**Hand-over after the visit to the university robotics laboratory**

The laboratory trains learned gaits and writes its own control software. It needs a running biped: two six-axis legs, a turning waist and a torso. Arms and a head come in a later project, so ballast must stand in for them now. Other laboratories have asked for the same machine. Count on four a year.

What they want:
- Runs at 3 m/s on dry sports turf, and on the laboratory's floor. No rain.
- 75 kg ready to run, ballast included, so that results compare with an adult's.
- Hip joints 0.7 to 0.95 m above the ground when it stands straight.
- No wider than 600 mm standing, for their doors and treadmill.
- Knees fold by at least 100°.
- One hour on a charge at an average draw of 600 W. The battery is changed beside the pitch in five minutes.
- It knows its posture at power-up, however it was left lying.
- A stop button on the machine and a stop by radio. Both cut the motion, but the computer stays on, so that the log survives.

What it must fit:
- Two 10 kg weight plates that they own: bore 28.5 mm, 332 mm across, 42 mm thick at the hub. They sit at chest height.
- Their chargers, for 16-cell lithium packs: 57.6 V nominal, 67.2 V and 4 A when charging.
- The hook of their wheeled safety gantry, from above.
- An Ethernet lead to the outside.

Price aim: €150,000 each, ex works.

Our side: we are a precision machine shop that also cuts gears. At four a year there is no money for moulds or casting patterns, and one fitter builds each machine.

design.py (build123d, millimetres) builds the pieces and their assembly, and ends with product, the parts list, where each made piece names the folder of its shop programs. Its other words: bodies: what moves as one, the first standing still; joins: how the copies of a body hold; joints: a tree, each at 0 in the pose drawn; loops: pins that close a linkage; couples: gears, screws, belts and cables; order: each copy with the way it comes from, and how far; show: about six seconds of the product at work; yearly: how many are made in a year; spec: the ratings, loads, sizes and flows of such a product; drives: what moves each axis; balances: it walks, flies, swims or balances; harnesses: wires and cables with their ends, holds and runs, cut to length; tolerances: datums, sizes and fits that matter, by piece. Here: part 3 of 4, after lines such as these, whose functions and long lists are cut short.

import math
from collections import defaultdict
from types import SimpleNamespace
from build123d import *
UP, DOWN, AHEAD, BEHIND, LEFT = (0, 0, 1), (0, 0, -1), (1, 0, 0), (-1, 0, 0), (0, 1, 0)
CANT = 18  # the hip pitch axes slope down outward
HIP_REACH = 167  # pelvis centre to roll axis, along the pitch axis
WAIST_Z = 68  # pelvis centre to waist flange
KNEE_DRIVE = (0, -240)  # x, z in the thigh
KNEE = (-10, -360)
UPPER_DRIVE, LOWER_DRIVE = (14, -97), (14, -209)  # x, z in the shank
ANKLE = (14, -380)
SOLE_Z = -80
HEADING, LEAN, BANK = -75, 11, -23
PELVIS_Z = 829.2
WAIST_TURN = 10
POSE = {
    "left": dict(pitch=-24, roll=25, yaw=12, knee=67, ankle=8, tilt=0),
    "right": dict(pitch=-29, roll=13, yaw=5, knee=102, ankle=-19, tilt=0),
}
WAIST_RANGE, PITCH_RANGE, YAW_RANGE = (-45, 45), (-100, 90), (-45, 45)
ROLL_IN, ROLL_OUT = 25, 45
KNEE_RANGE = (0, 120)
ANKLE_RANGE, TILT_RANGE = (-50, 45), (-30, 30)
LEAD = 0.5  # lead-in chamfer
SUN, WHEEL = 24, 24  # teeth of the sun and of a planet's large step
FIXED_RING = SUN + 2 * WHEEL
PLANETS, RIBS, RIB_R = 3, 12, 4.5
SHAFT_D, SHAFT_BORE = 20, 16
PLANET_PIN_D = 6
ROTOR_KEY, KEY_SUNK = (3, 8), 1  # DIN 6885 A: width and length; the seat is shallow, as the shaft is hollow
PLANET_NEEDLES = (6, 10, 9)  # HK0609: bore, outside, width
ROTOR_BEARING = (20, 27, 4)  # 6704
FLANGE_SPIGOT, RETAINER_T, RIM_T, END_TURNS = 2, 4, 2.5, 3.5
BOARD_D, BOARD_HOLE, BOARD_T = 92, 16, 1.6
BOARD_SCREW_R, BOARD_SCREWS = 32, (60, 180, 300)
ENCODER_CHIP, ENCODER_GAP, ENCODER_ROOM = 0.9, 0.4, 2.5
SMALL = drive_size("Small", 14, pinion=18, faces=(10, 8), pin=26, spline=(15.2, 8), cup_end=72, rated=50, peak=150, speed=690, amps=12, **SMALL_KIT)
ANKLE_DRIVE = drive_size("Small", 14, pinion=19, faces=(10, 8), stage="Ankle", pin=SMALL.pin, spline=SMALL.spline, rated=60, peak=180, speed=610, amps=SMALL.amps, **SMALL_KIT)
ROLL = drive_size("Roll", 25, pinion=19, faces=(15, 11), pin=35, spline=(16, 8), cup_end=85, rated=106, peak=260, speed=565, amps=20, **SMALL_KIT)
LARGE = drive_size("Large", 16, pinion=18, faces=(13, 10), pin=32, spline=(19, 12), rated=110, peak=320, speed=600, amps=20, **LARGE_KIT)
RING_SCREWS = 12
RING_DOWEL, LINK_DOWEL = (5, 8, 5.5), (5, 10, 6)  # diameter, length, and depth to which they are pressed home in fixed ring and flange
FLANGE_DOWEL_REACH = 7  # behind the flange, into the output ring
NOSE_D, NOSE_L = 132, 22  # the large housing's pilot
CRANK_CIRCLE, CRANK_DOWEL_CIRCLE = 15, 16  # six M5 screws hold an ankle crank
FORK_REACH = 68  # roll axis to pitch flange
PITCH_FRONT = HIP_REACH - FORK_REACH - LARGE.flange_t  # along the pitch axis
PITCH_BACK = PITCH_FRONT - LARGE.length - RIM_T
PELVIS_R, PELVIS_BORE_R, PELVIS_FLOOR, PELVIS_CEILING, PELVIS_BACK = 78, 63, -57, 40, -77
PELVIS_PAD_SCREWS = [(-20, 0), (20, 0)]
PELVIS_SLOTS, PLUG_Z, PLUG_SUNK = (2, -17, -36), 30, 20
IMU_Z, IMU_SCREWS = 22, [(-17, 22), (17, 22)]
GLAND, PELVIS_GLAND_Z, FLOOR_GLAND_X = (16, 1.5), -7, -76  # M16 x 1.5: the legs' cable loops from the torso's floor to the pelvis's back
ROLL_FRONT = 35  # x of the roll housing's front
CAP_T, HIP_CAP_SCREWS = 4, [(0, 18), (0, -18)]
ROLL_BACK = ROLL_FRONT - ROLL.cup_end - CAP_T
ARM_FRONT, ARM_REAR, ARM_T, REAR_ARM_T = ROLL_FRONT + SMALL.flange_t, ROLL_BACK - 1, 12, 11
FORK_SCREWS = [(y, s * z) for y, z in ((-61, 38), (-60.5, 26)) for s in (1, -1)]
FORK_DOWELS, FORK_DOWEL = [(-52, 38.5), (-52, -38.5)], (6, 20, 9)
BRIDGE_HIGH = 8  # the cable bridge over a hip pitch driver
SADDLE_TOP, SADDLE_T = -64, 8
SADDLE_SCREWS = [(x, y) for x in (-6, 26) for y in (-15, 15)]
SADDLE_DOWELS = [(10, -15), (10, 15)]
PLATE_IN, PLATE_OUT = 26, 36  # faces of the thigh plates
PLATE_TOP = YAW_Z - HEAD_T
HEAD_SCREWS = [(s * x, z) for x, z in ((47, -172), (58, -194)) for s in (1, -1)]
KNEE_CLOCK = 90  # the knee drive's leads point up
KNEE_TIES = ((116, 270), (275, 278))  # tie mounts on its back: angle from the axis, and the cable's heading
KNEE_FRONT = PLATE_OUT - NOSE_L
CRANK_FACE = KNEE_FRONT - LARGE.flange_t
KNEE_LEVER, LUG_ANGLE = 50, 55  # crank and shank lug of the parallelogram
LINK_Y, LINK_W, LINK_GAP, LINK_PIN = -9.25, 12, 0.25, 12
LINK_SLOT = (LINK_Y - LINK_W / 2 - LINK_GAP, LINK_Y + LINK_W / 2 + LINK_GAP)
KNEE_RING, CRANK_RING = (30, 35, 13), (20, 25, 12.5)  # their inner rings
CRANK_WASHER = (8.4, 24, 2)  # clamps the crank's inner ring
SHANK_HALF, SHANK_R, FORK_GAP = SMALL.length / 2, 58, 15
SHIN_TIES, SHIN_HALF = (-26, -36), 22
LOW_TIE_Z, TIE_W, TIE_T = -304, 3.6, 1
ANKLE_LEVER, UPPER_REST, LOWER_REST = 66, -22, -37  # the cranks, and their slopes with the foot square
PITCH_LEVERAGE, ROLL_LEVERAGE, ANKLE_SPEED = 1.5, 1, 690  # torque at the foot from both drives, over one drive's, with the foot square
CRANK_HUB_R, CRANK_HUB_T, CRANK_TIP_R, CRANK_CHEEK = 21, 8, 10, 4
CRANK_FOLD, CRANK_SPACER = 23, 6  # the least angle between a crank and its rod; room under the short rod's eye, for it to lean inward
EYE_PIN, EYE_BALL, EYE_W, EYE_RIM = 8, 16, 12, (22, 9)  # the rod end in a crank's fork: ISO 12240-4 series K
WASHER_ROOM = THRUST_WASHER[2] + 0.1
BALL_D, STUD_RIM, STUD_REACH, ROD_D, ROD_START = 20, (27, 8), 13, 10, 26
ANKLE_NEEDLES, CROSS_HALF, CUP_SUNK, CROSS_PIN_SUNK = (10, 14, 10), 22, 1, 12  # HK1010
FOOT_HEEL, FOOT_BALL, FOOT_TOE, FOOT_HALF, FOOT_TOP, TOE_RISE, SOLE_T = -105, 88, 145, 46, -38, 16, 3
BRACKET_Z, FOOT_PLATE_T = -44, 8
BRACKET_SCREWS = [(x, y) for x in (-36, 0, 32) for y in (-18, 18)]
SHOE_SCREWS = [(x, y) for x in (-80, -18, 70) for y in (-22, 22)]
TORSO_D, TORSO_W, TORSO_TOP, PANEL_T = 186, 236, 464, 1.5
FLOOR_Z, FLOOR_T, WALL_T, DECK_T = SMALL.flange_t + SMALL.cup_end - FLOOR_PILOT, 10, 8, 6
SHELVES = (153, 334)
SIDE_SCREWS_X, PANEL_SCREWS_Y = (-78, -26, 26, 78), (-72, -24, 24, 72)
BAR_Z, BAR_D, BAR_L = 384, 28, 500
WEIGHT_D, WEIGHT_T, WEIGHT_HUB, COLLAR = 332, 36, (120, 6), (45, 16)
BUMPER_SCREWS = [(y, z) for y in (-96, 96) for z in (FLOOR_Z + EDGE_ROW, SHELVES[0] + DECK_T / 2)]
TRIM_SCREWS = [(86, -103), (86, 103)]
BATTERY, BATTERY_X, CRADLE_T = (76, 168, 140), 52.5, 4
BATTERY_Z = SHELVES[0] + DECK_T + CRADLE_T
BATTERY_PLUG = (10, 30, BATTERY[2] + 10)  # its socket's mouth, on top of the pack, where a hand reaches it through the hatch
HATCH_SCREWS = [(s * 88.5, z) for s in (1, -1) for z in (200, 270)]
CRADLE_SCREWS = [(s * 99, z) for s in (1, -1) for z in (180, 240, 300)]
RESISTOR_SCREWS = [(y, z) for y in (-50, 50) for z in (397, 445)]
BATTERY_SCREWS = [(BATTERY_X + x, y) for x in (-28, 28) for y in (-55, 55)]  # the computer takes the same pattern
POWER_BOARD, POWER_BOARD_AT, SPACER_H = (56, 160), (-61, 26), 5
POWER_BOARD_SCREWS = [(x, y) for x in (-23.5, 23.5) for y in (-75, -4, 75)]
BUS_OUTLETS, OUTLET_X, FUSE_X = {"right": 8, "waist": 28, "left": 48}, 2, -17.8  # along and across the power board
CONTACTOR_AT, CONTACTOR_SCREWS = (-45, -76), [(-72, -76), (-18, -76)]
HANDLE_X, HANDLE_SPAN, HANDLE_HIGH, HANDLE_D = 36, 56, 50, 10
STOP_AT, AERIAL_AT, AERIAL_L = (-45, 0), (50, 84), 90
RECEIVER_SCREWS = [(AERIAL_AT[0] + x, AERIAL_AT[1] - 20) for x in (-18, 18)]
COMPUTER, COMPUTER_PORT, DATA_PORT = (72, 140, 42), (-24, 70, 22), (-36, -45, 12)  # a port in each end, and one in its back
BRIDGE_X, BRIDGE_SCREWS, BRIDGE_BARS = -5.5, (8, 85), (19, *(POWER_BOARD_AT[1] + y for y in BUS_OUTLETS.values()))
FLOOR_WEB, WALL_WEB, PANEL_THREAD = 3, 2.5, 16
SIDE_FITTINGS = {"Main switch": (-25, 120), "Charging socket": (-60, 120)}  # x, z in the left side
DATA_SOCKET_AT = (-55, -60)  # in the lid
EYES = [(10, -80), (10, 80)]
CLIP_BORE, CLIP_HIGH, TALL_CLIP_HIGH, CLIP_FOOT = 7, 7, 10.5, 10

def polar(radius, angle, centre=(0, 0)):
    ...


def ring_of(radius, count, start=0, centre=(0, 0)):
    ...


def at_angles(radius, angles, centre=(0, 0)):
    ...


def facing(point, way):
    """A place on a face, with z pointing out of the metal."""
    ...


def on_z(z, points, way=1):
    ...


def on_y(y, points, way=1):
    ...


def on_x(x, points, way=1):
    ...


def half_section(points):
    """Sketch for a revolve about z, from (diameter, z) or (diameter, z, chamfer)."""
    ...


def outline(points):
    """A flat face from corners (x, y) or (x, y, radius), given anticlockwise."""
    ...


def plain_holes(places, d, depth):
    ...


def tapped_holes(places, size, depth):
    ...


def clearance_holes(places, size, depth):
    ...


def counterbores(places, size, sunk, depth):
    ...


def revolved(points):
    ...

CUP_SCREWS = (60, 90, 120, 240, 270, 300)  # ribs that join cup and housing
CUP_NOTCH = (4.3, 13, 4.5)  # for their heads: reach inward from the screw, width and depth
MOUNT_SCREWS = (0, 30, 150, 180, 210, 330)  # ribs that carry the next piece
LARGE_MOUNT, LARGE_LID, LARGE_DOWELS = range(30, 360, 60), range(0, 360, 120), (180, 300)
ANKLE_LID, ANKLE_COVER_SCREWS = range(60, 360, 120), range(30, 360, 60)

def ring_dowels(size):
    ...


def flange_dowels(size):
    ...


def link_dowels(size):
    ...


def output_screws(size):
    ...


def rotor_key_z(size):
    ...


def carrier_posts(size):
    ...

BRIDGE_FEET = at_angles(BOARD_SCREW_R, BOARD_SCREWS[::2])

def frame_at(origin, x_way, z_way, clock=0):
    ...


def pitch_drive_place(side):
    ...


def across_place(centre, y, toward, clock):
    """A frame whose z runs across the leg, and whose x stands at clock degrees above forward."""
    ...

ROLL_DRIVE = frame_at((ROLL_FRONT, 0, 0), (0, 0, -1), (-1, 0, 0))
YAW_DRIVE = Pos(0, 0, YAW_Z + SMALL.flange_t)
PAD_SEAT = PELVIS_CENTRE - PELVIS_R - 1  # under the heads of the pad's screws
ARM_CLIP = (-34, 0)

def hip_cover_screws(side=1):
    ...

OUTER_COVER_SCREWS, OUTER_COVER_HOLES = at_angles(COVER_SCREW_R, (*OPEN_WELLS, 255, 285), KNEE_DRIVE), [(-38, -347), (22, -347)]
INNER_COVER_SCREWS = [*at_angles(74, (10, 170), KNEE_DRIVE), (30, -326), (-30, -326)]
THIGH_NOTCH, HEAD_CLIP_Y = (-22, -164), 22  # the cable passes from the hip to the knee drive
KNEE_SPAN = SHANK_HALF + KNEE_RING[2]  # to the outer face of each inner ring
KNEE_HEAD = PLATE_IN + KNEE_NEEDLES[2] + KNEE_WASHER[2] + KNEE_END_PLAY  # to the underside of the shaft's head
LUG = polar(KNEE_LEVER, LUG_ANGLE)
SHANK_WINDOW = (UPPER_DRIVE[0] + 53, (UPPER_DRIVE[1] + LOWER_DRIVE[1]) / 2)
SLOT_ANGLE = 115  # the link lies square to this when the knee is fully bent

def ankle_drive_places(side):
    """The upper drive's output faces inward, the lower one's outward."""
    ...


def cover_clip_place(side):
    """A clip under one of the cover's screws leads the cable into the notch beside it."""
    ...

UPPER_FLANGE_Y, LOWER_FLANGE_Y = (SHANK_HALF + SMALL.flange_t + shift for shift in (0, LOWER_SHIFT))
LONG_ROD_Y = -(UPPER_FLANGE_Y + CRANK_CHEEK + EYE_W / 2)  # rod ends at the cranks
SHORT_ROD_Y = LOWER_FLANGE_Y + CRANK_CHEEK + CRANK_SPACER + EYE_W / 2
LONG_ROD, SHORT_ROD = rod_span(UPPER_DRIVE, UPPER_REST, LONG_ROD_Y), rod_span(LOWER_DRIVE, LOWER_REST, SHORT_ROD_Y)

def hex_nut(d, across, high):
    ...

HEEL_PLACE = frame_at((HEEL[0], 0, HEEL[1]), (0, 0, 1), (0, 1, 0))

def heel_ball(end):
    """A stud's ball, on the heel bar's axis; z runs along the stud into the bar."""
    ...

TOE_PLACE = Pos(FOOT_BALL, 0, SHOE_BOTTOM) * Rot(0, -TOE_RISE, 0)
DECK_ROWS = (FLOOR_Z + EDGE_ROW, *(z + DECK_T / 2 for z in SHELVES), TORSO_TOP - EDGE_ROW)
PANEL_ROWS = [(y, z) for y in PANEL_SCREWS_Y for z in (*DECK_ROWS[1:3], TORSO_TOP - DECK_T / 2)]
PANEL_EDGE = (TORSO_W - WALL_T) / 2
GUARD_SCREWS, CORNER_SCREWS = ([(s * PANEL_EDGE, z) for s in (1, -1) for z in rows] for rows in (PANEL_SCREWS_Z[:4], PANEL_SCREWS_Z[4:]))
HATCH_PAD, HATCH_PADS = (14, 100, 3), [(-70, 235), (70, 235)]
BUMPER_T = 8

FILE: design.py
def make_torso_bumper():
    """Black band across the foot of the chest, with a horn at each lower corner."""
    face, half, top = TORSO_D / 2 + PANEL_T, TORSO_W / 2 + 0.4, SHELVES[0] + 8
    with BuildPart() as bumper:
        with BuildSketch(Plane.YZ.offset(face + BUMPER_T)):
            right = [(78, FLOOR_Z), (80, FLOOR_Z - 9, 3), (half + 7, FLOOR_Z - 9, 5), (half + 7, FLOOR_Z + 20, 3), (half + 3, FLOOR_Z + 24), (half + 3, top, 4), (88, top, 3), (80, top - 18)]
            add(outline([*right, *[(-p[0], *p[1:]) for p in reversed(right)]]))
        extrude(amount=-BUMPER_T - 30)
        with BuildSketch(Plane.XZ):
            add(outline([(0, FLOOR_Z - 0.4), (face, FLOOR_Z - 0.4), (face, top + 1), (0, top + 1)]))
        extrude(amount=half, both=True, mode=Mode.SUBTRACT)
        with BuildSketch(Plane.XZ):
            add(outline([(0, FLOOR_Z + 14), (face - 26, FLOOR_Z + 14), (face - 8, FLOOR_Z + 34), (face - 8, top + 1), (0, top + 1)]))
        extrude(amount=half + 10, both=True, mode=Mode.SUBTRACT)
        with BuildSketch(Plane.YZ.offset(face)):  # hollow behind
            with Locations((0, FLOOR_Z + 37)):
                RectangleRounded(2 * half - 0.6, 44, 4)
        extrude(amount=BUMPER_T - 3, mode=Mode.SUBTRACT)
        counterbores(on_x(face + BUMPER_T, BUMPER_SCREWS), 3, BUMPER_T - 4, BUMPER_T)
    return bumper.part


def make_ballast_bar():
    return revolved([(0, -BAR_L / 2), (BAR_D, -BAR_L / 2, LEAD), (BAR_D, BAR_L / 2, LEAD), (0, BAR_L / 2)])


def make_power_board():
    with BuildPart() as board:
        with BuildSketch():
            Rectangle(*POWER_BOARD)
            with Locations(*[(FUSE_X + 4.6, y - 1.2) for y in BUS_OUTLETS.values()]):
                Circle(1.2, mode=Mode.SUBTRACT)  # the fuse holders' pegs
            with Locations(*POWER_BOARD_SCREWS):
                Circle(1.6, mode=Mode.SUBTRACT)
        extrude(amount=BOARD_T)
    return board.part


# ---- bought units

def make_cable_tie_mount():
    with BuildPart() as mount:
        Box(12.5, 12.5, 1.2, align=(Align.CENTER, Align.CENTER, Align.MIN))
        Box(7, 4, 3.4, align=(Align.CENTER, Align.CENTER, Align.MIN))
        with Locations((0, 0, 1.9)):
            Box(3.4, 4, 1.4, mode=Mode.SUBTRACT)
    return mount.part


def make_cable_gland():
    d, bore = GLAND[0], 10
    with BuildPart() as gland:
        revolve(half_section([(bore, -8), (d, -8), (d, 0), (15.2, 0), (15.2, 5.5), (21.2, 5.5), (21.2, 19), (15.2, 25), (bore, 25)]))
        add(hex_nut(bore, 19, 3.5))
    return gland.part


def make_weight_plate():
    bore, hub, high = BAR_D / 2 + 0.25, WEIGHT_HUB[0] / 2, WEIGHT_T + WEIGHT_HUB[1]
    with BuildPart() as plate:
        with BuildSketch(Plane.XZ):
            add(outline([(bore, 0), (WEIGHT_D / 2, 0, 5), (WEIGHT_D / 2, WEIGHT_T, 5), (hub, WEIGHT_T), (hub, high, 2), (bore, high)]))
        revolve()
    return plate.part


def make_clamp_collar():
    with BuildPart() as collar:
        revolve(half_section([(BAR_D, 0), (COLLAR[0], 0, 1), (COLLAR[0], COLLAR[1], 1), (BAR_D, COLLAR[1])]))
        Box(COLLAR[0], 1.5, COLLAR[1], align=(Align.MIN, Align.CENTER, Align.MIN), mode=Mode.SUBTRACT)
        with Locations(*on_y(0, [(18, COLLAR[1] / 2)])):
            Cylinder(2, 4)  # its clamping screw
        plain_holes(on_y(20, [(18, COLLAR[1] / 2)]), 6, 12)
    return collar.part


def make_battery():
    with BuildPart() as pack:
        Box(*BATTERY, align=(Align.CENTER, Align.CENTER, Align.MIN))
        fillet(pack.edges().filter_by(Axis.Z), 5)
        with Locations(BATTERY_PLUG):
            Box(42, 36, 20, align=(Align.CENTER, Align.MIN, Align.CENTER))  # SB50
    return pack.part


def make_computer():
    with BuildPart() as computer:
        Box(*COMPUTER, align=(Align.CENTER, Align.CENTER, Align.MIN))
        with Locations((0, 0, COMPUTER[2])):
            with GridLocations(8, 0, 8, 1):
                Box(4, COMPUTER[1], 16, mode=Mode.SUBTRACT)
        with Locations(DATA_PORT):
            Box(2, 16, 14, mode=Mode.SUBTRACT)  # the face of its RJ45 jack
        for end, wide, high in ((1, 13.4, 8.8), (-1, 7, 4.6)):  # Micro-Fit 2x4 and JST GH 4
            with Locations((COMPUTER_PORT[0], end * COMPUTER_PORT[1], COMPUTER_PORT[2])):
                Box(wide, 13, high, mode=Mode.SUBTRACT)
        tapped_holes(on_z(0, [(x - BATTERY_X, y) for x, y in BATTERY_SCREWS], -1), 4, 8)
    return computer.part


def make_contactor():
    with BuildPart() as contactor:
        with BuildSketch():
            SlotOverall(66, 14)
        extrude(amount=6)
        Cylinder(20, 50, align=(Align.CENTER, Align.CENTER, Align.MIN))
        with Locations((0, -10, 50), (0, 10, 50)):
            Cylinder(2.5, 10, align=(Align.CENTER, Align.CENTER, Align.MIN))
        clearance_holes(on_z(6, [(x - CONTACTOR_AT[0], 0) for x, _ in CONTACTOR_SCREWS]), 4, 6)
    return contactor.part


RESISTOR, RESISTOR_Z = (110, 60, 15), sum(z for _, z in RESISTOR_SCREWS) / 4  # behind the front panel
RESISTOR_HOLES = [(y, z - RESISTOR_Z) for y, z in RESISTOR_SCREWS]


def make_brake_resistor():
    with BuildPart() as resistor:
        Box(*RESISTOR, align=(Align.CENTER, Align.CENTER, Align.MIN))
        tapped_holes(on_z(0, RESISTOR_HOLES, -1), 3, 8)
    return resistor.part


def make_inertial_unit():
    with BuildPart() as unit:
        Box(42, 26, 2, align=(Align.CENTER, Align.CENTER, Align.MIN))
        Box(26, 26, 13, align=(Align.CENTER, Align.CENTER, Align.MIN))
        clearance_holes(on_z(2, [(y, 0) for y, _ in IMU_SCREWS]), 3, 2)
    return unit.part


def make_stop_button():
    return revolved([(0, -36), (20, -36), (20, -16), (22, -16), (22, 0), (29, 0), (29, 5), (18, 5), (18, 10), (32, 10), (32, 19, 3), (0, 19)])


def make_main_switch():
    return revolved([(0, -22), (14, -22), (14, -12), (PANEL_THREAD, -12), (PANEL_THREAD, 0), (19, 0), (19, 1.5, 0.5), (12, 1.5), (12, 1), (0, 1)])


def make_panel_socket():
    return revolved([(0, -16), (13, -16), (13, -10), (PANEL_THREAD, -10), (PANEL_THREAD, 0), (19, 0), (19, 2, 0.5), (12.5, 2), (12.5, -6), (0, -6)])


def make_radio_stop_receiver():
    """Its box hangs under the lid; the aerial stands through it."""
    with BuildPart() as receiver:
        with Locations((0, -14, 0)):
            Box(50, 50, 22, align=(Align.CENTER, Align.CENTER, Align.MAX))
            with Locations((-25, 0, -13)):
                Box(11, 12.8, 6.2, mode=Mode.SUBTRACT)  # JST XH 4
        revolve(half_section([(0, 0), (9, 0), (9, 24), (6, 28), (5, AERIAL_L, 1), (0, AERIAL_L)]))
        tapped_holes(on_z(0, [(x - AERIAL_AT[0], y - AERIAL_AT[1]) for x, y in RECEIVER_SCREWS]), 3, 8)
    return receiver.part


def make_handle():
    """A small round bow."""
    radius, crown = HANDLE_SPAN / 2, HANDLE_HIGH - HANDLE_D / 2
    with BuildPart() as handle:
        with BuildLine(Plane.YZ) as bow:
            leg = Line((-radius, 0), (-radius, crown - radius))
            arch = ThreePointArc(leg @ 1, (0, crown), (radius, crown - radius))
            Line(arch @ 1, (radius, 0))
        with BuildSketch():
            with Locations((0, -radius)):
                Circle(HANDLE_D / 2)
        sweep(path=bow.wire())
        tapped_holes(on_z(0, [(0, s * HANDLE_SPAN / 2) for s in (1, -1)], -1), 4, 8)
    return handle.part


def make_lifting_eye():
    with BuildPart() as eye:
        revolve(half_section([(0, -13), (8, -13, 0.6), (8, 0), (20, 0), (20, 4), (14, 7), (0, 7)]))
        with Locations(Pos(0, 0, 19) * Rot(90, 0, 0)):
            Torus(14, 4)
    return eye.part


SLING_D, SLING_WRAP, SLING_RISE = 2.5, 5.3, 48  # the rope, its radius round an eye, and its slope from the right one
SLING_STRANDS = ([(-54, 56), (-26, 76), (2, 68), (22, 42), (50, 25)], [(52, 33), (29, 47), (13, 72), (-8, 85), (-34, 82), (-60, 62)])  # y, z


def make_lifting_sling():
    """An endless wire rope through both eyes, for the gantry's hook; it lies slack, and sags behind the handle; z = 0 is the lid's top."""
    (x, y), bow = EYES[1], 33
    with BuildLine(Plane.YZ.offset(x), mode=Mode.PRIVATE) as loop:
        right = CenterArc((-y, bow), SLING_WRAP, SLING_RISE + 90, 180)
        left = CenterArc((y, bow), SLING_WRAP, -80, 180)
        for start, strand, end in zip((right, left), SLING_STRANDS, (left, right)):
            Spline(start @ 1, *strand, end @ 0, tangents=(start % 1, end % 0))
    path = loop.wire()
    with BuildPart() as sling:
        with BuildSketch(Plane(origin=path @ 0, z_dir=path % 0)):
            Circle(SLING_D / 2)
        sweep(path=path)
    return sling.part


# ================================================================ putting it together

PLACES, BODIES = defaultdict(list), defaultdict(list)
JOINS, JOINTS, COUPLES, LOOPS, DRIVES, HARNESSES = [], [], [], [], [], []
STANDARD = {}
STEEL = 0.00785  # grams a cubic millimetre
SCREW_STANDARDS = {"Cap": "ISO4762", "Countersunk": "ISO10642", "Button": "ISO7380"}


def point(frame, *local):
    return [round(v, 4) for v in (frame * Pos(*(local or (0, 0, 0)))).position]


def way(frame, local=UP):
    return [round(v, 7) for v in (frame * Pos(*local)).position - frame.position]


def copies(piece, shape):
    return [place * shape for place in PLACES[piece]]


def copy_of(piece, body, place):
    PLACES[piece].append(place)
    BODIES[body].append(f"{piece}-{len(PLACES[piece])}")
    return BODIES[body][-1]


class Group:
    """A sub-assembly: its steps, in order."""

    def __init__(self, name):
        self.name, self.steps = name, []

    def step(self, names, direction, travel):
        self.steps.append({"put": names, "from": direction, "travel": travel} if any("put" in s for s in self.steps) else {"put": names})

    def put(self, piece, body, place, come=UP, travel=90, **joins):
        """One copy, which comes from that side of its own frame; joins: press=..., glue=... name what it is joined to."""
        return self.put_all(piece, body, [place], come, travel, **joins)[0]

    def put_all(self, piece, body, places, come=UP, travel=90, **joins):
        names = [copy_of(piece, body, place) for place in places]
        self.step(names, way(places[0], come), travel)
        JOINS.extend([name, other, kind] for name in names for kind, other in joins.items())
        return names

    def screws(self, kind, d, length, body, frame, places):
        piece = f"{kind} screw M{d}x{length}, thread lock"
        STANDARD[piece] = {"bought": f"{SCREW_STANDARDS[kind]} M{d}x{length}", "finish": "stainless steel" if (kind, d) == ("Countersunk", 4) or (kind, d, length) == ("Button", 3, 10) else "blackened steel"}
        return self.put_all(piece, body, [frame * place for place in places], UP, length + 6)

    def dowels(self, d, length, body, frame, places, sunk, into, hardened=None):
        """Pins pressed so deep into the faces at those places; the hardened kinds carry torque or needles."""
        piece = f"Dowel {d}x{length}"
        STANDARD[piece] = {"bought": f"ISO2338 {d}x{length}"}
        if hardened:
            STANDARD[piece] = {"bought": f"hardened and ground dowel pin {hardened} {d} h6 x {length}, 60 HRC", "material": "steel", "grams": round(STEEL * math.pi / 4 * d ** 2 * length, 1)}
        return self.put_all(piece, body, [frame * place * Pos(0, 0, -sunk) for place in places], UP, length + 30, press=into)

    def pins(self, dowel, body, frame, places, into):
        """Hardened dowels, given as diameter, length and depth."""
        d, length, sunk = dowel
        return self.dowels(d, length, body, frame, places, sunk, into, "ISO 8734")

    def key(self, width, length, body, frame, shaft, z):
        piece = f"Key {width}x{length}"
        STANDARD[piece] = {"bought": f"parallel key DIN 6885 A {width} x {width} x {length}", "material": "steel", "grams": round(STEEL * width ** 2 * length, 1)}
        self.put(piece, body, frame * Pos(shaft / 2 - KEY_SUNK, 0, z), AHEAD, 10)

    def bearing(self, piece, inner, outer, place, come=UP, travel=70):
        """inner, outer: (body, the copy that the race is pressed on or in, or None if it is clamped)."""
        races = [copy_of(f"{piece} {race} race", body, place) for race, (body, _) in (("inner", inner), ("outer", outer))]
        self.step(races, way(place, come), travel)
        JOINS.extend([race, seat, "press"] for race, (_, seat) in zip(races, (inner, outer)) if seat)
        return races

    def fit(self, group, direction=UP, travel=120):
        self.steps.append({"group": group.name, "steps": group.steps})
        self.step(["@" + group.name], direction, travel)
        return "@" + group.name


def hinge(name, on, moves, frame, axis=UP, limits=None, now=0):
    JOINTS.append({"name": name, "type": "hinge", "on": on, "moves": moves, "at": point(frame), "axis": way(frame, axis)})
    if limits:
        JOINTS[-1]["range"] = [round(limit - now, 1) for limit in limits]


def rotor_place(housing, spin):
    return housing * Rot(0, 0, spin + 180 / SUN)


def gear_train(name, size, housing, spin):
    """Sun, planets and carrier, built aside, with the tooth that each planet's two steps share pointing one way; spin is the rotor's angle in the housing."""
    kit, rotor, cage = size.kit, f"{name} rotor", f"{name} carrier"
    orbit = spin * SUN / (SUN + FIXED_RING)
    frame = housing * Rot(0, 0, orbit)
    train = Group(f"{name} gears")
    body = train.put(f"{size.name} carrier", cage, frame)
    inner, _ = train.bearing("Rotor bearing", (rotor, None), (cage, body), frame * Pos(0, 0, size.end + 0.5), DOWN)
    sun = train.put(f"{size.name} sun gear", rotor, rotor_place(housing, spin), DOWN, press=inner)
    train.key(*ROTOR_KEY, rotor, rotor_place(housing, spin), SHAFT_D, rotor_key_z(size))
    train.dowels(PLANET_PIN_D, size.pin, cage, frame, on_z(0.5, ring_of(size.orbit, PLANETS), -1), size.pin, body, "ISO 8734")
    hinge(cage, rotor, cage, frame * Pos(0, 0, size.end + 2.5))
    for k in range(PLANETS):
        axle = frame * Pos(*polar(size.orbit, 360 * k / PLANETS)) * Rot(0, 0, (orbit - spin) * SUN / WHEEL)
        planet = Group(f"{name} planet {k + 1}")
        pinion = planet.put(f"{size.stage} planet pinion", planet.name, axle)
        wheel = planet.put(f"{size.name} planet wheel", planet.name, axle, UP, 20, press=pinion)
        planet.put("Planet needle bearing", planet.name, axle * Pos(0, 0, size.start), DOWN, 20, press=pinion)
        planet.put("Planet needle bearing", planet.name, axle * Pos(0, 0, size.end - PLANET_NEEDLES[2]), UP, 20, press=pinion)
        train.fit(planet, way(frame, DOWN), 40)
        hinge(planet.name, cage, planet.name, axle * Pos(0, 0, size.step))
        COUPLES.append({"follows": planet.name, "drive": cage, "ratio": SUN / WHEEL, "between": [wheel, sun], "planet": True})
    train.put(f"{kit} carrier lid", cage, frame, DOWN, 20)
    train.screws("Countersunk", 3, 10, cage, frame, on_z(0.5, carrier_posts(size), -1))
    return train, sun, pinion, wheel


def build_drive(group, name, size, frame, housing, fixed, output, link, rear, sense=1, flange=None, bridge=None):
    """Fills a housing. name: the output's joint; link: the frame of what the flange carries; sense: -1 where the joint counts against the drive's z."""
    x, y, _ = way(frame.inverse() * link, (1, 0, 0))
    turn = math.degrees(math.atan2(y, x))
    turned = frame * Rot(0, 0, turn)
    kit, rotor, back = size.kit, f"{name} rotor", size.length
    stator = group.put(f"{size.name} stator", fixed, frame, UP, glue=housing)
    group.put(f"{kit} lip seal", fixed, frame * Pos(0, 0, size.end + 0.5), DOWN, press=housing)
    pinned = Group(f"{name} fixed ring")
    held_ring = pinned.put(f"{size.name} fixed ring gear", fixed, frame)
    pinned.pins(RING_DOWEL, fixed, frame, on_z(size.end, ring_dowels(size)), held_ring)
    group.fit(pinned, way(frame, DOWN))
    train, sun, pinion, wheel = gear_train(name, size, frame, size.ratio * turn)
    group.fit(train, way(frame, DOWN))

    spinner = Group(rotor)  # pressed on while a drift can still back the sun from the front
    hub = spinner.put(f"{size.name} rotor hub", rotor, rotor_place(frame, size.ratio * turn), press=sun)
    magnets = spinner.put(f"{size.name} rotor magnet ring", rotor, frame * Pos(0, 0, size.stack[0]), UP, 30, glue=hub)
    group.fit(spinner, way(frame))
    _, race = group.bearing("Rotor bearing", (rotor, sun), (fixed, None), frame * Pos(0, 0, back - 13))
    shield = group.put(rear, fixed, frame, UP, press=race)
    if rear.endswith("cup"):
        group.screws("Cap", 4, 20 if size is ROLL else 25, fixed, frame, on_z(size.cup_end - CUP_NOTCH[2], at_angles(size.rib_circle, CUP_SCREWS)))
    else:
        spots = at_angles(size.rib_circle, LARGE_LID) if size is LARGE else at_angles(size.retainer_circle, ANKLE_LID)
        group.screws("Countersunk", 3, 8, fixed, frame, on_z(back + RIM_T, spots))
    group.bearing("Rotor bearing", (rotor, sun), (fixed, shield), frame * Pos(0, 0, back - ENCODER_ROOM - 0.5 - ROTOR_BEARING[2]))
    group.put("Rotor encoder ring", rotor, frame * Pos(0, 0, back), UP, glue=sun)

    front = Group(f"{name} output")
    driven_ring = front.put(f"{size.stage} output ring gear", output, turned)
    front.bearing(f"{kit} crossed-roller bearing", (output, None), (fixed, None), frame, DOWN)
    disc = Group(f"{name} flange")
    plate = disc.put(flange or f"{kit} output flange", output, turned)
    tube = disc.put(f"{size.name} cable tube", output, frame, UP, 20, press=plate)
    disc.pins(LINK_DOWEL, output, turned, on_z(-size.flange_t, link_dowels(size), -1), plate)
    front.fit(disc, way(frame, DOWN))
    pin = size.flange_t + FLANGE_DOWEL_REACH
    front.pins((size.ring_screw, pin, pin), output, turned, on_z(-size.flange_t, flange_dowels(size), -1), plate)
    ring_screws = on_z(size.ring_screw + 0.2 - size.flange_t, ring_of(size.ring_circle, RING_SCREWS), -1)
    front.screws("Cap", size.ring_screw, 12, output, turned, ring_screws)
    group.fit(front, way(frame, DOWN))
    group.put(f"{kit} bearing retainer", fixed, frame, DOWN)
    group.screws("Countersunk", 3, 10, fixed, frame, on_z(-RETAINER_T, ring_of(size.retainer_circle, RIBS), -1))
    group.put("Output encoder disc", output, frame * Pos(0, 0, back), UP, glue=tube)  # set to its air gap with a gauge on the board's bosses

    seat = frame * Pos(0, 0, back + RIM_T)
    group.put("Thermal pad", fixed, frame * Pos(0, 0, back + 0.5), UP, glue=shield)  # it sticks by its own tack
    board = group.put("Driver board", fixed, seat)
    if bridge:
        bridge = {"tie": group.put(bridge, fixed, seat * Pos(0, 0, BOARD_T)), "at": point(seat, BRIDGE_FEET[0][0], 0, BOARD_T + BRIDGE_HIGH + 3.6), "along": way(seat, BEHIND)}
        group.screws("Button", 3, 16, fixed, seat, on_z(BOARD_T + BRIDGE_HIGH, BRIDGE_FEET))
    last = group.screws("Button", 3, 8, fixed, seat, on_z(BOARD_T, at_angles(BOARD_SCREW_R, BOARD_SCREWS[1:2] if bridge else BOARD_SCREWS)))[-1]

    hinge(rotor, fixed, rotor, frame * Pos(0, 0, back - 8))
    COUPLES.insert(0, {"follows": f"{name} carrier", "drive": rotor, "ratio": -FIXED_RING / (FIXED_RING + SUN), "between": [wheel, held_ring], "planet": True})
    COUPLES.insert(0, {"follows": rotor, "drive": name, "ratio": sense * size.ratio, "between": [pinion, driven_ring], "planet": True})
    return SimpleNamespace(name=name, size=size, frame=frame, seat=seat, motor=[stator, magnets], board=board, shield=shield, flange=plate, last=last, bridge=bridge)


def power(joint, drive, gain=1, **more):
    size = drive.size
    DRIVES.append({"joint": joint, "by": drive.motor, "rated": gain * size.rated, "peak": gain * size.peak, "speed": size.speed, "brake": False, **more})


def ribbed_drive(name, frame, fixed, output, link, **more):
    """A small drive in its own housing, as a sub-assembly."""
    group = Group(f"{name} drive")
    case = group.put("Small housing", fixed, frame)
    return group, build_drive(group, name, SMALL, frame, case, fixed, output, link, "Rear cup", **more)


def large_drive(name, frame, fixed, output, link, **more):
    group = Group(f"{name} drive")
    case = group.put("Large housing", fixed, frame)
    return group, build_drive(group, name, LARGE, frame, case, fixed, output, link, "Large rear housing", **more)


def fit_clip(group, body, frame, tall=False):
    """Screws on a cable clip, and gives the hold that it makes."""
    high = TALL_CLIP_HIGH if tall else CLIP_HIGH
    clip = group.put("Tall cable clip" if tall else "Cable clip", body, frame, UP, 20)
    group.screws("Button", 3, 25 if tall else 16, body, frame, on_z(high + 3, [(CLIP_FOOT, 0)]))
    return {"by": clip, "at": point(frame, 0, 0, high), "along": way(frame, (0, 1, 0))}


def fit_tie_mount(group, body, frame, on, come=UP):
    return {"tie": group.put("Cable tie mount", body, frame, come, 40, glue=on), "at": point(frame, 0, 0, 6.5), "along": way(frame, AHEAD)}


ROBOT = Group("robot")
PELVIS = Pos(0, 0, PELVIS_Z) * Rot(0, 0, HEADING) * Rot(0, LEAN, 0) * Rot(BANK, 0, 0)

TORSO = PELVIS * Pos(0, 0, WAIST_Z) * Rot(0, 0, WAIST_TURN)
PELVIS_GLAND, FLOOR_GLAND = PELVIS * facing((PELVIS_BACK, 0, PELVIS_GLAND_Z), BEHIND), TORSO * facing((FLOOR_GLAND_X, 0, FLOOR_Z), DOWN)


def leg_frames(name, side):
    pose = SimpleNamespace(**POSE[name])
    fork = PELVIS * Rot(-side * CANT, 0, 0) * Pos(0, side * HIP_REACH, 0) * Rot(0, pose.pitch, 0)
    hip = fork * Rot(side * CANT + pose.roll, 0, 0)
    thigh = hip * Rot(0, 0, pose.yaw)
    shank = thigh * Pos(KNEE[0], 0, KNEE[1]) * Rot(0, pose.knee, 0)
    cross = shank * Pos(ANKLE[0], 0, ANKLE[1]) * Rot(0, pose.ankle, 0)
    return SimpleNamespace(name=name, hand=name.capitalize(), side=side, outward=(0, side, 0), inward=(0, -side, 0), pose=pose,
                           fork=fork, hip=hip, thigh=thigh, shank=shank, cross=cross, foot=cross * Rot(pose.tilt, 0, 0))


def build_waist():
    pelvis = ROBOT.put("Pelvis", "pelvis", PELVIS)
    ROBOT.put("Pelvis plug", "pelvis", PELVIS * on_x(PELVIS_R - PLUG_SUNK, [(0, PLUG_Z)])[0], glue=pelvis)
    group, drive = ribbed_drive("waist", TORSO * Pos(0, 0, SMALL.flange_t), "torso", "pelvis", PELVIS, sense=-1)
    ROBOT.fit(group, way(PELVIS))
    ROBOT.screws("Cap", 5, 35, "pelvis", PELVIS, on_z(PELVIS_CEILING, output_screws(SMALL), -1))
    ROBOT.put("Inertial unit", "pelvis", PELVIS * frame_at((PELVIS_BACK, 0, IMU_Z), LEFT, BEHIND))
    ROBOT.screws("Button", 3, 8, "pelvis", PELVIS, on_x(PELVIS_BACK - 2, IMU_SCREWS, -1))
    ROBOT.put("Cable gland", "pelvis", PELVIS_GLAND, UP, 20)
    hinge("waist", "pelvis", "torso", drive.frame * Pos(0, 0, 4), UP, WAIST_RANGE, WAIST_TURN)
    power("waist", drive)
    return drive


def build_hip(leg):
    name, side = leg.name, leg.side
    fork, hip, thigh = (f"{name} {link}" for link in ("fork", "hip", "thigh"))

    frame = PELVIS * pitch_drive_place(side)
    ROBOT.dowels(4, 14, "pelvis", frame, on_z(PITCH_FRONT - PITCH_BACK, at_angles(LARGE.rib_circle, LARGE_DOWELS), -1), 6.5, "Pelvis-1")
    group, leg.pitch = large_drive(f"{name} hip pitch", frame, "pelvis", fork, leg.fork, sense=-side, bridge="Cable bridge")
    leg.pitch.fitted = ROBOT.fit(group, way(frame, DOWN))
    ROBOT.screws("Cap", 5, 45, "pelvis", frame, on_z(NOSE_L, at_angles(LARGE.rib_circle, LARGE_MOUNT), -1))
    ROBOT.put("Guard ring", "pelvis", frame, DOWN)
    ROBOT.screws("Button", 3, 10, "pelvis", frame, on_z(NOSE_L - 4, at_angles(LARGE.rib_circle, LARGE_LID), -1))
    leg.yoke = leg.fork * Rot(90 - 90 * side, 0, 0)  # the right fork is the left one turned over
    base = ROBOT.put("Hip fork", fork, leg.yoke, LEFT)
    ROBOT.screws("Cap", 6, 12, fork, leg.yoke, on_y(4 - FORK_REACH, output_screws(LARGE)))

    cluster = Group(f"{name} hip drives")  # the roll housing is filled last, as its cup stands over the saddle's rear screws
    case = cluster.put("Roll housing", hip, leg.hip * ROLL_DRIVE)
    saddle = cluster.put("Hip saddle", hip, leg.hip, DOWN)
    cluster.dowels(4, 14, hip, leg.hip, on_z(SADDLE_TOP - SADDLE_T, SADDLE_DOWELS, -1), 14, saddle)
    cluster.screws("Countersunk", 6, 18, hip, leg.hip, on_z(SADDLE_TOP - SADDLE_T - 1.5, SADDLE_SCREWS, -1))
    group, leg.yaw = ribbed_drive(f"{name} hip yaw", leg.hip * YAW_DRIVE, hip, thigh, leg.thigh)
    cluster.fit(group, way(leg.hip, DOWN))
    cluster.screws("Cap", 4, 16, hip, leg.hip, on_z(SADDLE_TOP, at_angles(SMALL.rib_circle, MOUNT_SCREWS)))
    leg.roll = build_drive(cluster, f"{name} hip roll", ROLL, leg.hip * ROLL_DRIVE, case, hip, fork, leg.yoke * ROLL_DRIVE, "Roll rear cup")
    ROBOT.steps += [{"group": cluster.name, "steps": cluster.steps},
                    {"put": ["@" + cluster.name], "path": [way(leg.yoke, (LINK_DOWEL[2] - LINK_DOWEL[1] - 1, 0, 0)), way(leg.yoke, (0, 130, 0))]}]
    ROBOT.screws("Cap", 5, 12, fork, leg.yoke * ROLL_DRIVE, on_z(-SMALL.flange_t - 6, output_screws(SMALL), -1))
    ROBOT.put("Hip cap", fork, leg.yoke * frame_at((ARM_FRONT + ARM_T, 0, 0), LEFT, AHEAD))
    ROBOT.screws("Countersunk", 3, 12, fork, leg.yoke, on_x(ARM_FRONT + ARM_T + 6, HIP_CAP_SCREWS))

    # The roll drive is still open: its two plugs are passed through arm, bearing and cap and plugged in, and these three follow along the cable.
    leg.hip_open = ROBOT.pins(FORK_DOWEL, fork, leg.yoke, on_x(ARM_REAR, FORK_DOWELS, -1), base)[-1]
    cap = ROBOT.put("Trunnion cap", hip, leg.roll.frame)
    ROBOT.screws("Countersunk", 4, 12, hip, leg.roll.frame, on_z(ROLL.cup_end + CAP_T, at_angles(SMALL.rib_circle, MOUNT_SCREWS)))
    _, race = ROBOT.bearing("Hip bearing", (hip, cap), (fork, None), leg.yoke * on_x(ARM_REAR, [(0, 0)], -1)[0])
    ROBOT.put("Hip rear arm", fork, leg.yoke, BEHIND, press=race)
    ROBOT.screws("Cap", 5, 20, fork, leg.yoke, on_x(ARM_REAR - REAR_ARM_T, FORK_SCREWS, -1))
    leg.arm_clip = fit_clip(ROBOT, fork, leg.yoke * frame_at((ARM_REAR - REAR_ARM_T, *ARM_CLIP), (0, 0, side), BEHIND))
    leg.hip_cover = ROBOT.put(f"{leg.hand} hip cover", hip, leg.hip, BEHIND)
    ROBOT.screws("Button", 3, 10, hip, leg.hip, on_x(ROLL_BACK - 5, hip_cover_screws(side), -1))

    hinge(leg.pitch.name, "pelvis", fork, leg.fork * Pos(0, side * (PITCH_FRONT - HIP_REACH - 4), 0), LEFT, PITCH_RANGE, leg.pose.pitch)
    hinge(leg.roll.name, fork, hip, leg.fork * Pos(ROLL_FRONT - 4, 0, 0), AHEAD, sorted((-side * ROLL_IN, side * ROLL_OUT)), leg.pose.roll)
    hinge(leg.yaw.name, hip, thigh, leg.yaw.frame * Pos(0, 0, 4), UP, YAW_RANGE, leg.pose.yaw)
    for drive in (leg.pitch, leg.roll, leg.yaw):
        power(drive.name, drive)


def crank_angle(centre, y, heel, span):
    """The slope at which an ankle crank stands for a rod of that span to reach the heel; all in the shank's frame."""
    reach, flat = math.dist(centre, (heel[0], heel[2])), math.sqrt(span ** 2 - (y - heel[1]) ** 2)
    spread = math.acos((reach ** 2 + ANKLE_LEVER ** 2 - flat ** 2) / (2 * reach * ANKLE_LEVER))
    return math.degrees(math.atan2(heel[2] - centre[1], heel[0] - centre[0]) + spread)


def build_foot(leg):
    foot, cross, group = f"{leg.name} foot", f"{leg.name} ankle cross", Group(f"{leg.name} foot")
    group.put("Foot plate", foot, leg.foot)
    bracket = group.put("Foot bracket", foot, leg.foot)
    group.screws("Cap", 5, 14, foot, leg.foot, on_z(BRACKET_Z + 7, BRACKET_SCREWS))
    shoe = group.put("Shoe", foot, leg.foot, DOWN)
    group.screws("Cap", 4, 12, foot, leg.foot, on_z(BRACKET_Z - FOOT_PLATE_T - 5, SHOE_SCREWS, -1))
    group.put("Sole", foot, leg.foot * Pos(0, 0, SOLE_Z), DOWN, glue=shoe)
    group.put("Toe sole", foot, leg.foot * TOE_PLACE * Pos(0, 0, -SOLE_T), DOWN, glue=shoe)
    for back in (-CROSS_HALF - CUP_SUNK - ANKLE_NEEDLES[2], CROSS_HALF + CUP_SUNK):
        group.put("Ankle needle bearing", foot, leg.foot * on_x(back, [(0, 0)])[0], UP, 30, press=bracket)
    block = group.put("Ankle cross", cross, leg.cross, LEFT)
    group.step([copy_of("Thrust washer", foot, leg.foot * on_x(end * CROSS_HALF, [(0, 0)], -end)[0]) for end in (1, -1)], way(leg.foot, LEFT), 30)
    for end in (1, -1):
        group.dowels(10, 24, cross, leg.cross, on_x(end * (CROSS_HALF - WASHER_ROOM), [(0, 0)], end), CROSS_PIN_SUNK, block, "ISO 8735")
    group.put("Heel bar", foot, leg.foot * HEEL_PLACE, press=bracket)
    return group, block


def build_shank(leg):
    """Shank, its two drives, foot, cranks and rods, built on the bench."""
    name, side, shank, foot = leg.name, leg.side, f"{leg.name} shank", f"{leg.name} foot"
    group = Group(shank)
    leg.shin = group.put(f"{leg.hand} shank", shank, leg.shank)
    linkages, leg.ankles = [], []
    for level, centre, y, span, place in zip(("upper", "lower"), (UPPER_DRIVE, LOWER_DRIVE), (LONG_ROD_Y, SHORT_ROD_Y), (LONG_ROD, SHORT_ROD), ankle_drive_places(side)):
        face, crank = side * math.copysign(1, y), f"{name} {level} ankle crank"
        heel = leg.foot * HEEL_PLACE * heel_ball(face)
        slope = crank_angle(centre, side * y, point(leg.shank.inverse() * heel), span)
        flange_y = UPPER_FLANGE_Y if level == "upper" else LOWER_FLANGE_Y
        arm = leg.shank * across_place(centre, face * flange_y, face, slope)
        leg.ankles.append(build_drive(group, crank, ANKLE_DRIVE, leg.shank * place, leg.shin, shank, crank, arm, "Ankle rear housing", flange="Ankle output flange"))
        hinge(crank, shank, crank, leg.shank * place * Pos(0, 0, 4))
        tip = arm * Pos(ANKLE_LEVER, 0, abs(y) - flange_y)
        linkages.append((level, crank, arm, tip, heel, span))
    leg.window_tie = fit_tie_mount(group, shank, leg.shank * frame_at((SHANK_WINDOW[0], 0, SHANK_WINDOW[1]), leg.inward, BEHIND), leg.shin, AHEAD)
    for drive, spare in zip(leg.ankles, (-side * 90 % 360, None)):
        drive.cover = group.put("Ankle drive cover", shank, drive.frame)
        group.screws("Button", 3, 10, shank, drive.seat, on_z(2, at_angles(SMALL.retainer_circle, [angle for angle in ANKLE_COVER_SCREWS if angle != spare])))
    leg.knee_clip = fit_clip(group, shank, leg.ankles[0].frame * cover_clip_place(-side), tall=True)

    for end in (1, -1):
        group.put("Ankle needle bearing", shank, leg.shank * on_y(end * FORK_GAP, [ANKLE], end)[0], UP, 30, press=leg.shin)
    shoe, block = build_foot(leg)
    group.fit(shoe, way(leg.shank, DOWN))
    group.step([copy_of("Thrust washer", shank, leg.shank * on_y(end * FORK_GAP, [ANKLE], -end)[0]) for end in (1, -1)], way(leg.foot, AHEAD), 30)
    group.dowels(10, 50, f"{name} ankle cross", leg.cross, on_y(SHANK_HALF, [(0, 0)]), 50, block, "ISO 8734")
    hinge(f"{name} ankle pitch", shank, f"{name} ankle cross", leg.cross, LEFT, ANKLE_RANGE, leg.pose.ankle)
    hinge(f"{name} ankle roll", f"{name} ankle cross", foot, leg.cross, AHEAD, TILT_RANGE, leg.pose.tilt)
    # Both motors work both axes, and the rods' leverage changes with the angle; each axis names one motor and the leverage near standing
    power(f"{name} ankle pitch", leg.ankles[0], PITCH_LEVERAGE, speed=ANKLE_SPEED, **{"with": f"{name} ankle roll"})
    power(f"{name} ankle roll", leg.ankles[1], ROLL_LEVERAGE, speed=ANKLE_SPEED, **{"with": f"{name} ankle pitch"})

    for level, crank, arm, tip, heel, span in linkages:
        rod, along = Group(f"{name} {level} ankle rod"), (heel.position - tip.position).normalized()
        across = Vector(way(leg.shank, LEFT))
        across -= along * across.dot(along)
        ends = frame_at(tip.position, along, across), frame_at(heel.position, -along, across)
        rod.put("Long ankle rod" if level == "upper" else "Short ankle rod", rod.name, ends[0] * on_x(ROD_START, [(0, 0)])[0])
        rod.step([copy_of("Crank rod end eye", rod.name, ends[0]), copy_of("Crank rod end ball", crank, tip)], way(ends[0], BEHIND), 30)
        rod.put("Jam nut", rod.name, ends[1] * on_x(ROD_START, [(0, 0)], -1)[0], UP, 10)
        rod.step([copy_of("Rod end eye", rod.name, ends[1]), copy_of("Rod end stud", foot, heel)], way(ends[1], BEHIND), 30)
        linkage, spacer = Group(f"{name} {level} ankle linkage"), CRANK_SPACER * (level == "lower")
        fork, pin = linkage.put(f"{level.capitalize()} ankle crank", crank, arm), 2 * CRANK_CHEEK + spacer + EYE_W
        if spacer:
            linkage.put("Rod end spacer", crank, arm * Pos(ANKLE_LEVER, 0, CRANK_CHEEK), AHEAD, 30)
        linkage.fit(rod, way(arm, AHEAD), 40)
        linkage.dowels(EYE_PIN, pin, crank, arm, on_z(pin, [(ANKLE_LEVER, 0)]), pin, fork, "ISO 8735")
        group.fit(linkage, way(arm), 40)  # the stud is turned into the heel bar by its hexagon as the crank goes onto its dowels
        group.screws("Cap", 5, 12, crank, arm, on_z(5, ring_of(CRANK_CIRCLE, 6, 30)))
        JOINTS.append({"name": rod.name, "type": "ball", "on": crank, "moves": rod.name, "at": point(tip), "axis": way(tip)})
        LOOPS.append({"between": [rod.name, foot], "type": "ball", "at": point(heel), "axis": way(heel)})

    guard = group.put("Shin guard", shank, leg.shank, AHEAD)
    ties = [copy_of(piece, shank, leg.shank * Pos(0, 0, z)) for piece, z in (*(("Upper cable tie", z) for z in SHIN_TIES), ("Lower cable tie", LOW_TIE_Z))]
    group.steps.append({"put": ties, "in_place": "tied"})
    JOINS.extend([tie, held, "tie"] for tie in ties for held in (guard, leg.shin))
    return group


def build_leg(leg):
    name, side, frame = leg.name, leg.side, leg.thigh
    thigh, crank, link, shank = (f"{name} {body}" for body in ("thigh", "knee crank", "knee link", "shank"))
    across = lambda centre, y, toward, clock=0: frame * across_place(centre, side * y, side * toward, clock)
    slope = LUG_ANGLE - leg.pose.knee
    top, bottom = polar(KNEE_LEVER, slope, KNEE_DRIVE), polar(KNEE_LEVER, slope, KNEE)
    arm = across(KNEE_DRIVE, CRANK_FACE, -1, slope)

    ROBOT.put("Thigh head", thigh, frame, DOWN)
    ROBOT.screws("Countersunk", 5, 14, thigh, frame, on_z(PLATE_TOP, output_screws(SMALL), -1))
    leg.head_clip = fit_clip(ROBOT, thigh, frame * frame_at((THIGH_NOTCH[0], side * HEAD_CLIP_Y, PLATE_TOP), BEHIND, DOWN))
    outer = Group(f"{name} outer thigh plate")
    plate = outer.put(f"{leg.hand} outer thigh plate", thigh, frame)
    outer.put("Knee needle bearing", thigh, across(KNEE, PLATE_IN, 1), DOWN, 30, press=plate)
    ROBOT.fit(outer, way(frame, leg.outward))
    ROBOT.screws("Countersunk", 5, 18, thigh, frame, on_y(side * PLATE_OUT, HEAD_SCREWS, side))
    group, leg.knee = large_drive(crank, across(KNEE_DRIVE, KNEE_FRONT, 1, KNEE_CLOCK), thigh, crank, arm)
    ROBOT.fit(group, way(frame, leg.outward))
    ROBOT.screws("Cap", 5, 45, thigh, leg.knee.seat, on_z(0, at_angles(LARGE.rib_circle, LARGE_MOUNT)))
    leg.knee_ties = []
    for angle, heading in KNEE_TIES:
        place = across(polar(55, angle, KNEE_DRIVE), KNEE_FRONT + LARGE.length + 0.5, 1, heading)
        leg.knee_ties.append(fit_tie_mount(ROBOT, thigh, place, leg.knee.shield))
    axle = Group(f"{name} knee shaft")
    axle.put("Knee shaft", shank, across(KNEE, 0, 1))
    axle.put("Knee thrust washer", shank, across(KNEE, KNEE_HEAD, -1))
    axle.put("Knee inner ring", shank, across(KNEE, KNEE_SPAN, -1))
    ROBOT.fit(axle, way(frame, leg.outward))
    ROBOT.put("Knee thrust washer", shank, across(KNEE, SHANK_HALF, 1), DOWN)
    disc = ROBOT.put("Knee crank", crank, arm, UP, 60)
    ROBOT.screws("Countersunk", 6, 16, crank, arm, on_z(CRANK_FACE - LINK_SLOT[1], output_screws(LARGE)))
    ROBOT.dowels(LINK_PIN, 28, crank, arm, on_z(0, [(KNEE_LEVER, 0)]), 0, disc, "ISO 8734")

    lower_leg, bar = build_shank(leg), Group(link)
    lean = math.degrees(math.atan2(top[1] - bottom[1], top[0] - bottom[0]))
    strut = bar.put("Knee link", link, frame * across_place(bottom, side * LINK_Y, -1, lean))
    bar.put_all("Link needle bearing", link, [across(eye, LINK_Y - LINK_W / 2, 1) for eye in (top, bottom)], UP, 30, press=strut)
    lower_leg.fit(bar, way(leg.shank * Rot(0, 90 - SLOT_ANGLE, 0)), 80)
    lower_leg.dowels(LINK_PIN, 32, shank, leg.shank, on_y(-side * SHANK_HALF, [LUG], -side), 32, leg.shin, "ISO 8734")
    ROBOT.fit(lower_leg, way(frame, leg.inward), 65)
    ROBOT.put("Crank cheek", crank, across(KNEE_DRIVE, LINK_SLOT[0], -1, slope), UP, 40, press=disc)
    ROBOT.put("Crank inner ring", crank, across(KNEE_DRIVE, -PLATE_IN, -1), UP, 30, press=disc)
    washer = across(KNEE_DRIVE, -PLATE_IN - CRANK_RING[2], -1)
    ROBOT.put("Crank washer", crank, washer, UP, 20)
    ROBOT.screws("Cap", 8, 16, crank, washer, on_z(CRANK_WASHER[2], [(0, 0)]))
    ROBOT.put("Knee inner ring", shank, across(KNEE, -SHANK_HALF, -1), UP, 30)
    inner = Group(f"{name} inner thigh plate")
    plate = inner.put(f"{leg.hand} inner thigh plate", thigh, frame)
    inner.put("Knee needle bearing", thigh, across(KNEE, -PLATE_IN, -1), DOWN, 30, press=plate)
    inner.put("Crank needle bearing", thigh, across(KNEE_DRIVE, -PLATE_IN, -1), DOWN, 30, press=plate)
    ROBOT.fit(inner, way(frame, leg.inward), 40)
    ROBOT.screws("Countersunk", 5, 18, thigh, frame, on_y(-side * PLATE_OUT, HEAD_SCREWS, -side))
    leg.closed = ROBOT.put("Knee shaft cap", shank, across(KNEE, -KNEE_SPAN, -1), UP, 20)
    ROBOT.screws("Countersunk", 6, 16, shank, frame, on_y(-side * (KNEE_SPAN + 5), [KNEE], -side))
    for which, way_on, spots in (("outer", side, OUTER_COVER_SCREWS), ("inner", -side, INNER_COVER_SCREWS)):
        ROBOT.put(f"{leg.hand} {which} thigh cover", thigh, frame, (0, way_on, 0), 60 if which == "outer" else 25)
        ROBOT.screws("Button", 3, 10, thigh, frame, on_y(way_on * (PLATE_OUT + 4), spots, way_on))

    hinge(f"{name} knee", thigh, shank, leg.shank, LEFT, KNEE_RANGE, leg.pose.knee)
    hinge(crank, thigh, crank, leg.knee.frame * Pos(0, 0, 4))
    hinge(link, crank, link, across(top, LINK_Y, 1))
    LOOPS.append({"between": [link, shank], "at": point(across(bottom, LINK_Y, 1)), "axis": way(frame, LEFT)})
    power(f"{name} knee", leg.knee)


def build_torso():
    put = lambda piece, place, come=UP, **joins: ROBOT.put(piece, "torso", TORSO * place, come, 200, **joins)
    screws = lambda kind, d, length, places, group=ROBOT: group.screws(kind, d, length, "torso", TORSO, places)
    low, high = (z + DECK_T for z in SHELVES)
    put("Torso floor", Pos(0, 0, FLOOR_Z))
    screws("Cap", 4, 16, on_z(FLOOR_Z + FLOOR_T, at_angles(SMALL.rib_circle, MOUNT_SCREWS)))
    ROBOT.put("Cable gland", "torso", FLOOR_GLAND, UP, 20)
    for side, hand in ((1, "Left"), (-1, "Right")):
        put(f"{hand} torso side", Location(), (0, side, 0))
        screws("Countersunk", 4, 16, on_y(side * TORSO_W / 2, [(x, DECK_ROWS[0]) for x in SIDE_SCREWS_X], side))
    for piece, spot in SIDE_FITTINGS.items():
        put(piece, on_y(TORSO_W / 2, [spot])[0])
        ROBOT.put("Panel nut", "torso", TORSO * on_y(TORSO_W / 2 - WALL_WEB, [spot], -1)[0], UP, 30)

    supply = Group("power shelf")
    supply.put("Torso shelf", "torso", TORSO * Pos(0, 0, SHELVES[0]))
    board = Pos(*POWER_BOARD_AT, low + SPACER_H)
    supply.put_all("Board spacer", "torso", [TORSO * board * p for p in on_z(-SPACER_H, POWER_BOARD_SCREWS)])
    supply.put("Power board", "torso", TORSO * board)
    screws("Button", 3, 12, [board * p for p in on_z(BOARD_T, POWER_BOARD_SCREWS)], supply)
    supply.put("Contactor", "torso", TORSO * Pos(*CONTACTOR_AT, low))
    screws("Cap", 4, 12, on_z(low + 6, CONTACTOR_SCREWS), supply)
    holder = Group("battery cradle")
    cradle = holder.put("Battery cradle", "torso", TORSO)
    holder.put_all("Threaded insert", "torso", [TORSO * place for place in on_x(TORSO_D / 2, HATCH_SCREWS + CRADLE_SCREWS)], UP, 20, press=cradle)
    supply.fit(holder, way(TORSO))
    screws("Countersunk", 4, 16, on_z(BATTERY_Z, BATTERY_SCREWS), supply)
    supply.put_all("Cradle nut, thread lock", "torso", [TORSO * place for place in on_z(SHELVES[0], BATTERY_SCREWS, -1)], UP, 20)

    control = Group("computer shelf")
    control.put("Torso shelf", "torso", TORSO * Pos(0, 0, SHELVES[1]))
    control.put("Computer", "torso", TORSO * Pos(BATTERY_X, 0, high))
    screws("Cap", 4, 12, on_z(SHELVES[1], BATTERY_SCREWS, -1), control)

    for group, z in ((supply, low), (control, high)):
        group.put("Tie bridge", "torso", TORSO * Pos(BRIDGE_X, 0, z))
        screws("Button", 3, 8, on_z(z + 3, [(BRIDGE_X, y) for y in BRIDGE_SCREWS]), group)

    top = Group("torso lid")
    top.put("Torso lid", "torso", TORSO * Pos(0, 0, TORSO_TOP - DECK_T))
    top.put("Handle", "torso", TORSO * Pos(HANDLE_X, 0, TORSO_TOP))
    screws("Cap", 4, 12, on_z(TORSO_TOP - DECK_T, [(HANDLE_X, s * HANDLE_SPAN / 2) for s in (1, -1)], -1), top)
    top.put("Stop button", "torso", TORSO * Pos(*STOP_AT, TORSO_TOP))
    top.put("Stop button nut", "torso", TORSO * on_z(TORSO_TOP - DECK_T, [STOP_AT], -1)[0])
    top.put("Radio stop receiver", "torso", TORSO * Pos(*AERIAL_AT, TORSO_TOP - DECK_T), DOWN)
    screws("Button", 3, 12, on_z(TORSO_TOP, RECEIVER_SCREWS), top)
    eyes = top.put_all("Lifting eye", "torso", [TORSO * Pos(*spot, TORSO_TOP) for spot in EYES])
    top.put_all("Eye nut, thread lock", "torso", [TORSO * place for place in on_z(TORSO_TOP - DECK_T, EYES, -1)])
    top.put("Data socket", "torso", TORSO * Pos(*DATA_SOCKET_AT, TORSO_TOP))
    top.put("Panel nut", "torso", TORSO * on_z(TORSO_TOP - WALL_WEB, [DATA_SOCKET_AT], -1)[0])

    for group, row in zip((supply, control, top), DECK_ROWS[1:]):
        ROBOT.fit(group, way(TORSO), 330)
        for side in (1, -1):
            screws("Countersunk", 4, 16, on_y(side * TORSO_W / 2, [(x, row) for x in SIDE_SCREWS_X], side))
    bar = ROBOT.put("Ballast bar", "torso", TORSO * on_y(0, [(0, BAR_Z)])[0], UP, BAR_L)

    face, chest = TORSO_D / 2 + PANEL_T, Group("front panel")
    front, back = (frame_at((end * TORSO_D / 2, 0, 0), (0, end, 0), (end, 0, 0)) for end in (1, -1))
    chest.put("Front panel", "torso", TORSO * front)
    chest.put("Brake resistor", "torso", TORSO * frame_at((TORSO_D / 2, 0, RESISTOR_Z), (0, -1, 0), BEHIND))
    screws("Button", 3, 8, on_x(face, RESISTOR_SCREWS), chest)
    ROBOT.fit(chest, way(TORSO, AHEAD))
    screws("Button", 3, 8, on_x(face, PANEL_ROWS + CRADLE_SCREWS))
    put("Torso panel", back)
    screws("Button", 3, 8, on_x(-face, PANEL_ROWS + CORNER_SCREWS + BUMPER_SCREWS, -1))
    for side in (1, -1):
        put("Edge guard", back * Pos(side * PANEL_EDGE, 0, PANEL_T))
    screws("Button", 3, 12, on_x(-face - 4, GUARD_SCREWS, -1))
    put("Top trim", Location())
    screws("Button", 3, 12, on_z(TORSO_TOP + 5, TRIM_SCREWS))
    put("Torso bumper", Location(), AHEAD)
    screws("Button", 3, 12, on_x(face + 4, BUMPER_SCREWS))

    put("Battery", Pos(BATTERY_X, 0, BATTERY_Z), AHEAD)
    door = Group("battery hatch")
    hatch = door.put("Battery hatch", "torso", TORSO * front)
    door.put_all("Hatch pad", "torso", [TORSO * front * Pos(*spot, -HATCH_PAD[2]) for spot in HATCH_PADS], DOWN, 20, glue=hatch)
    ROBOT.fit(door, way(TORSO, AHEAD))
    screws("Button", 3, 8, on_x(face, HATCH_SCREWS))
    sling = copy_of("Lifting sling", "torso", TORSO * Pos(0, 0, TORSO_TOP))
    ROBOT.steps.append({"put": [sling], "in_place": "tied"})
    JOINS.extend([sling, eye, "linked"] for eye in eyes)
    for side in (1, -1):
        along = lambda y: on_y(side * (TORSO_W / 2 + y), [(0, BAR_Z)], side)[0]
        put("Clamp collar", along(0), clamp=bar)
        put("Weight plate", along(COLLAR[1]))
        put("Clamp collar", along(COLLAR[1] + WEIGHT_T + WEIGHT_HUB[1]), clamp=bar)


WAIST = build_waist()
LEGS = [leg_frames("left", 1), leg_frames("right", -1)]
for each in LEGS:
    build_hip(each)
ROBOT.put("Pelvis pad", "pelvis", PELVIS, DOWN, 40)
ROBOT.screws("Button", 3, 12, "pelvis", PELVIS, on_z(PAD_SEAT, PELVIS_PAD_SCREWS, -1))
for each in LEGS:
    build_leg(each)
build_torso()


# ================================================================ wiring
# Battery, 57.6 V: SB50 plug, AWG8 leads, 70 A fuse and contactor, then a blade fuse for each bus: 35 A for a leg, 15 A for the waist.
# A bus is three fine-stranded AWG16 PTFE wires a pole, on Micro-Fit+ contacts of 13 A, and a twisted CAN pair. It runs from driver to driver:
# hip pitch, roll, yaw, knee, upper and lower ankle. A leg's bus bears 30 A (1.7 kW) without end, and 60 A (3.5 kW) for a push-off.
# A driver draws by its power, not by its phase current: the knee at rated torque and full speed takes 26 A, a hip roll drive that stands on one leg 2 A.
# The computer keeps each leg within those figures, and the whole within the battery's 120 A.
# Braking charges the battery; when that is full or cut off, the power board's chopper sends it into the brake resistor from 71 V on.
# Each driver makes 12 V, 5 V and 3.3 V for itself, and has its stator's three phases and NTC soldered in. It reads two absolute encoders:
# the rotor's, for commutation, and the output's, which gives the joint's angle at power-up.
# Logic rail, 57.6 V, 3 A fuse and main switch, ahead of the contactor: the computer, which feeds the IMU with 5 V, and the radio receiver.
# The charging socket, 67.2 V 4 A, reaches the battery through a 5 A fuse and the main fuse.
# Stop button and radio relay lie in series with the contactor's coil and the precharge; the drivers start only once the contactor has closed.
# When the power is cut, each driver shorts its motor's windings through its three lower transistors, held on by its own capacitors.
# There are no brakes and no fans.

def harness(name, after, ends, runs, holds=None, **contents):
    HARNESSES.append({"name": name, "after": after, "ends": ends, "holds": holds or {}, "runs": runs, **contents})


def power_socket(number):
    return {"board": "Power board-1", "ref": f"J{number}", "keyed": "by its label"}


def socket(drive, number, after=None):
    """It is plugged while the drive is still open; the housing goes on after threading."""
    return {"board": drive.board, "ref": f"J{number}", "after": after or drive.last, "fitted_in_place": True, "keyed": "both sockets are alike and in parallel"}


def terminal(unit, by, frame, at, out, row=LEFT, **more):
    return {"on": unit, "by": by, "at": point(frame, *at), "out": way(frame, out), "row": way(frame, row), **more}


def tied(shelf, y, d, along):
    """A bundle of that diameter, on a bar of a shelf's tie bridge."""
    return {"tie": f"Tie bridge-{shelf + 1}", "at": point(TORSO, BRIDGE_X - 3.1 - d / 2, y, SHELVES[shelf] + DECK_T + 9), "along": way(TORSO, along)}


def led(frame, *spots, side=1):
    """Points that a cable is led through; side -1 mirrors them."""
    return [point(frame, x, side * y, z) for x, y, z in spots]


BUS_PLUG = {"amps": 13, "mm2": 1.4}  # Micro-Fit+
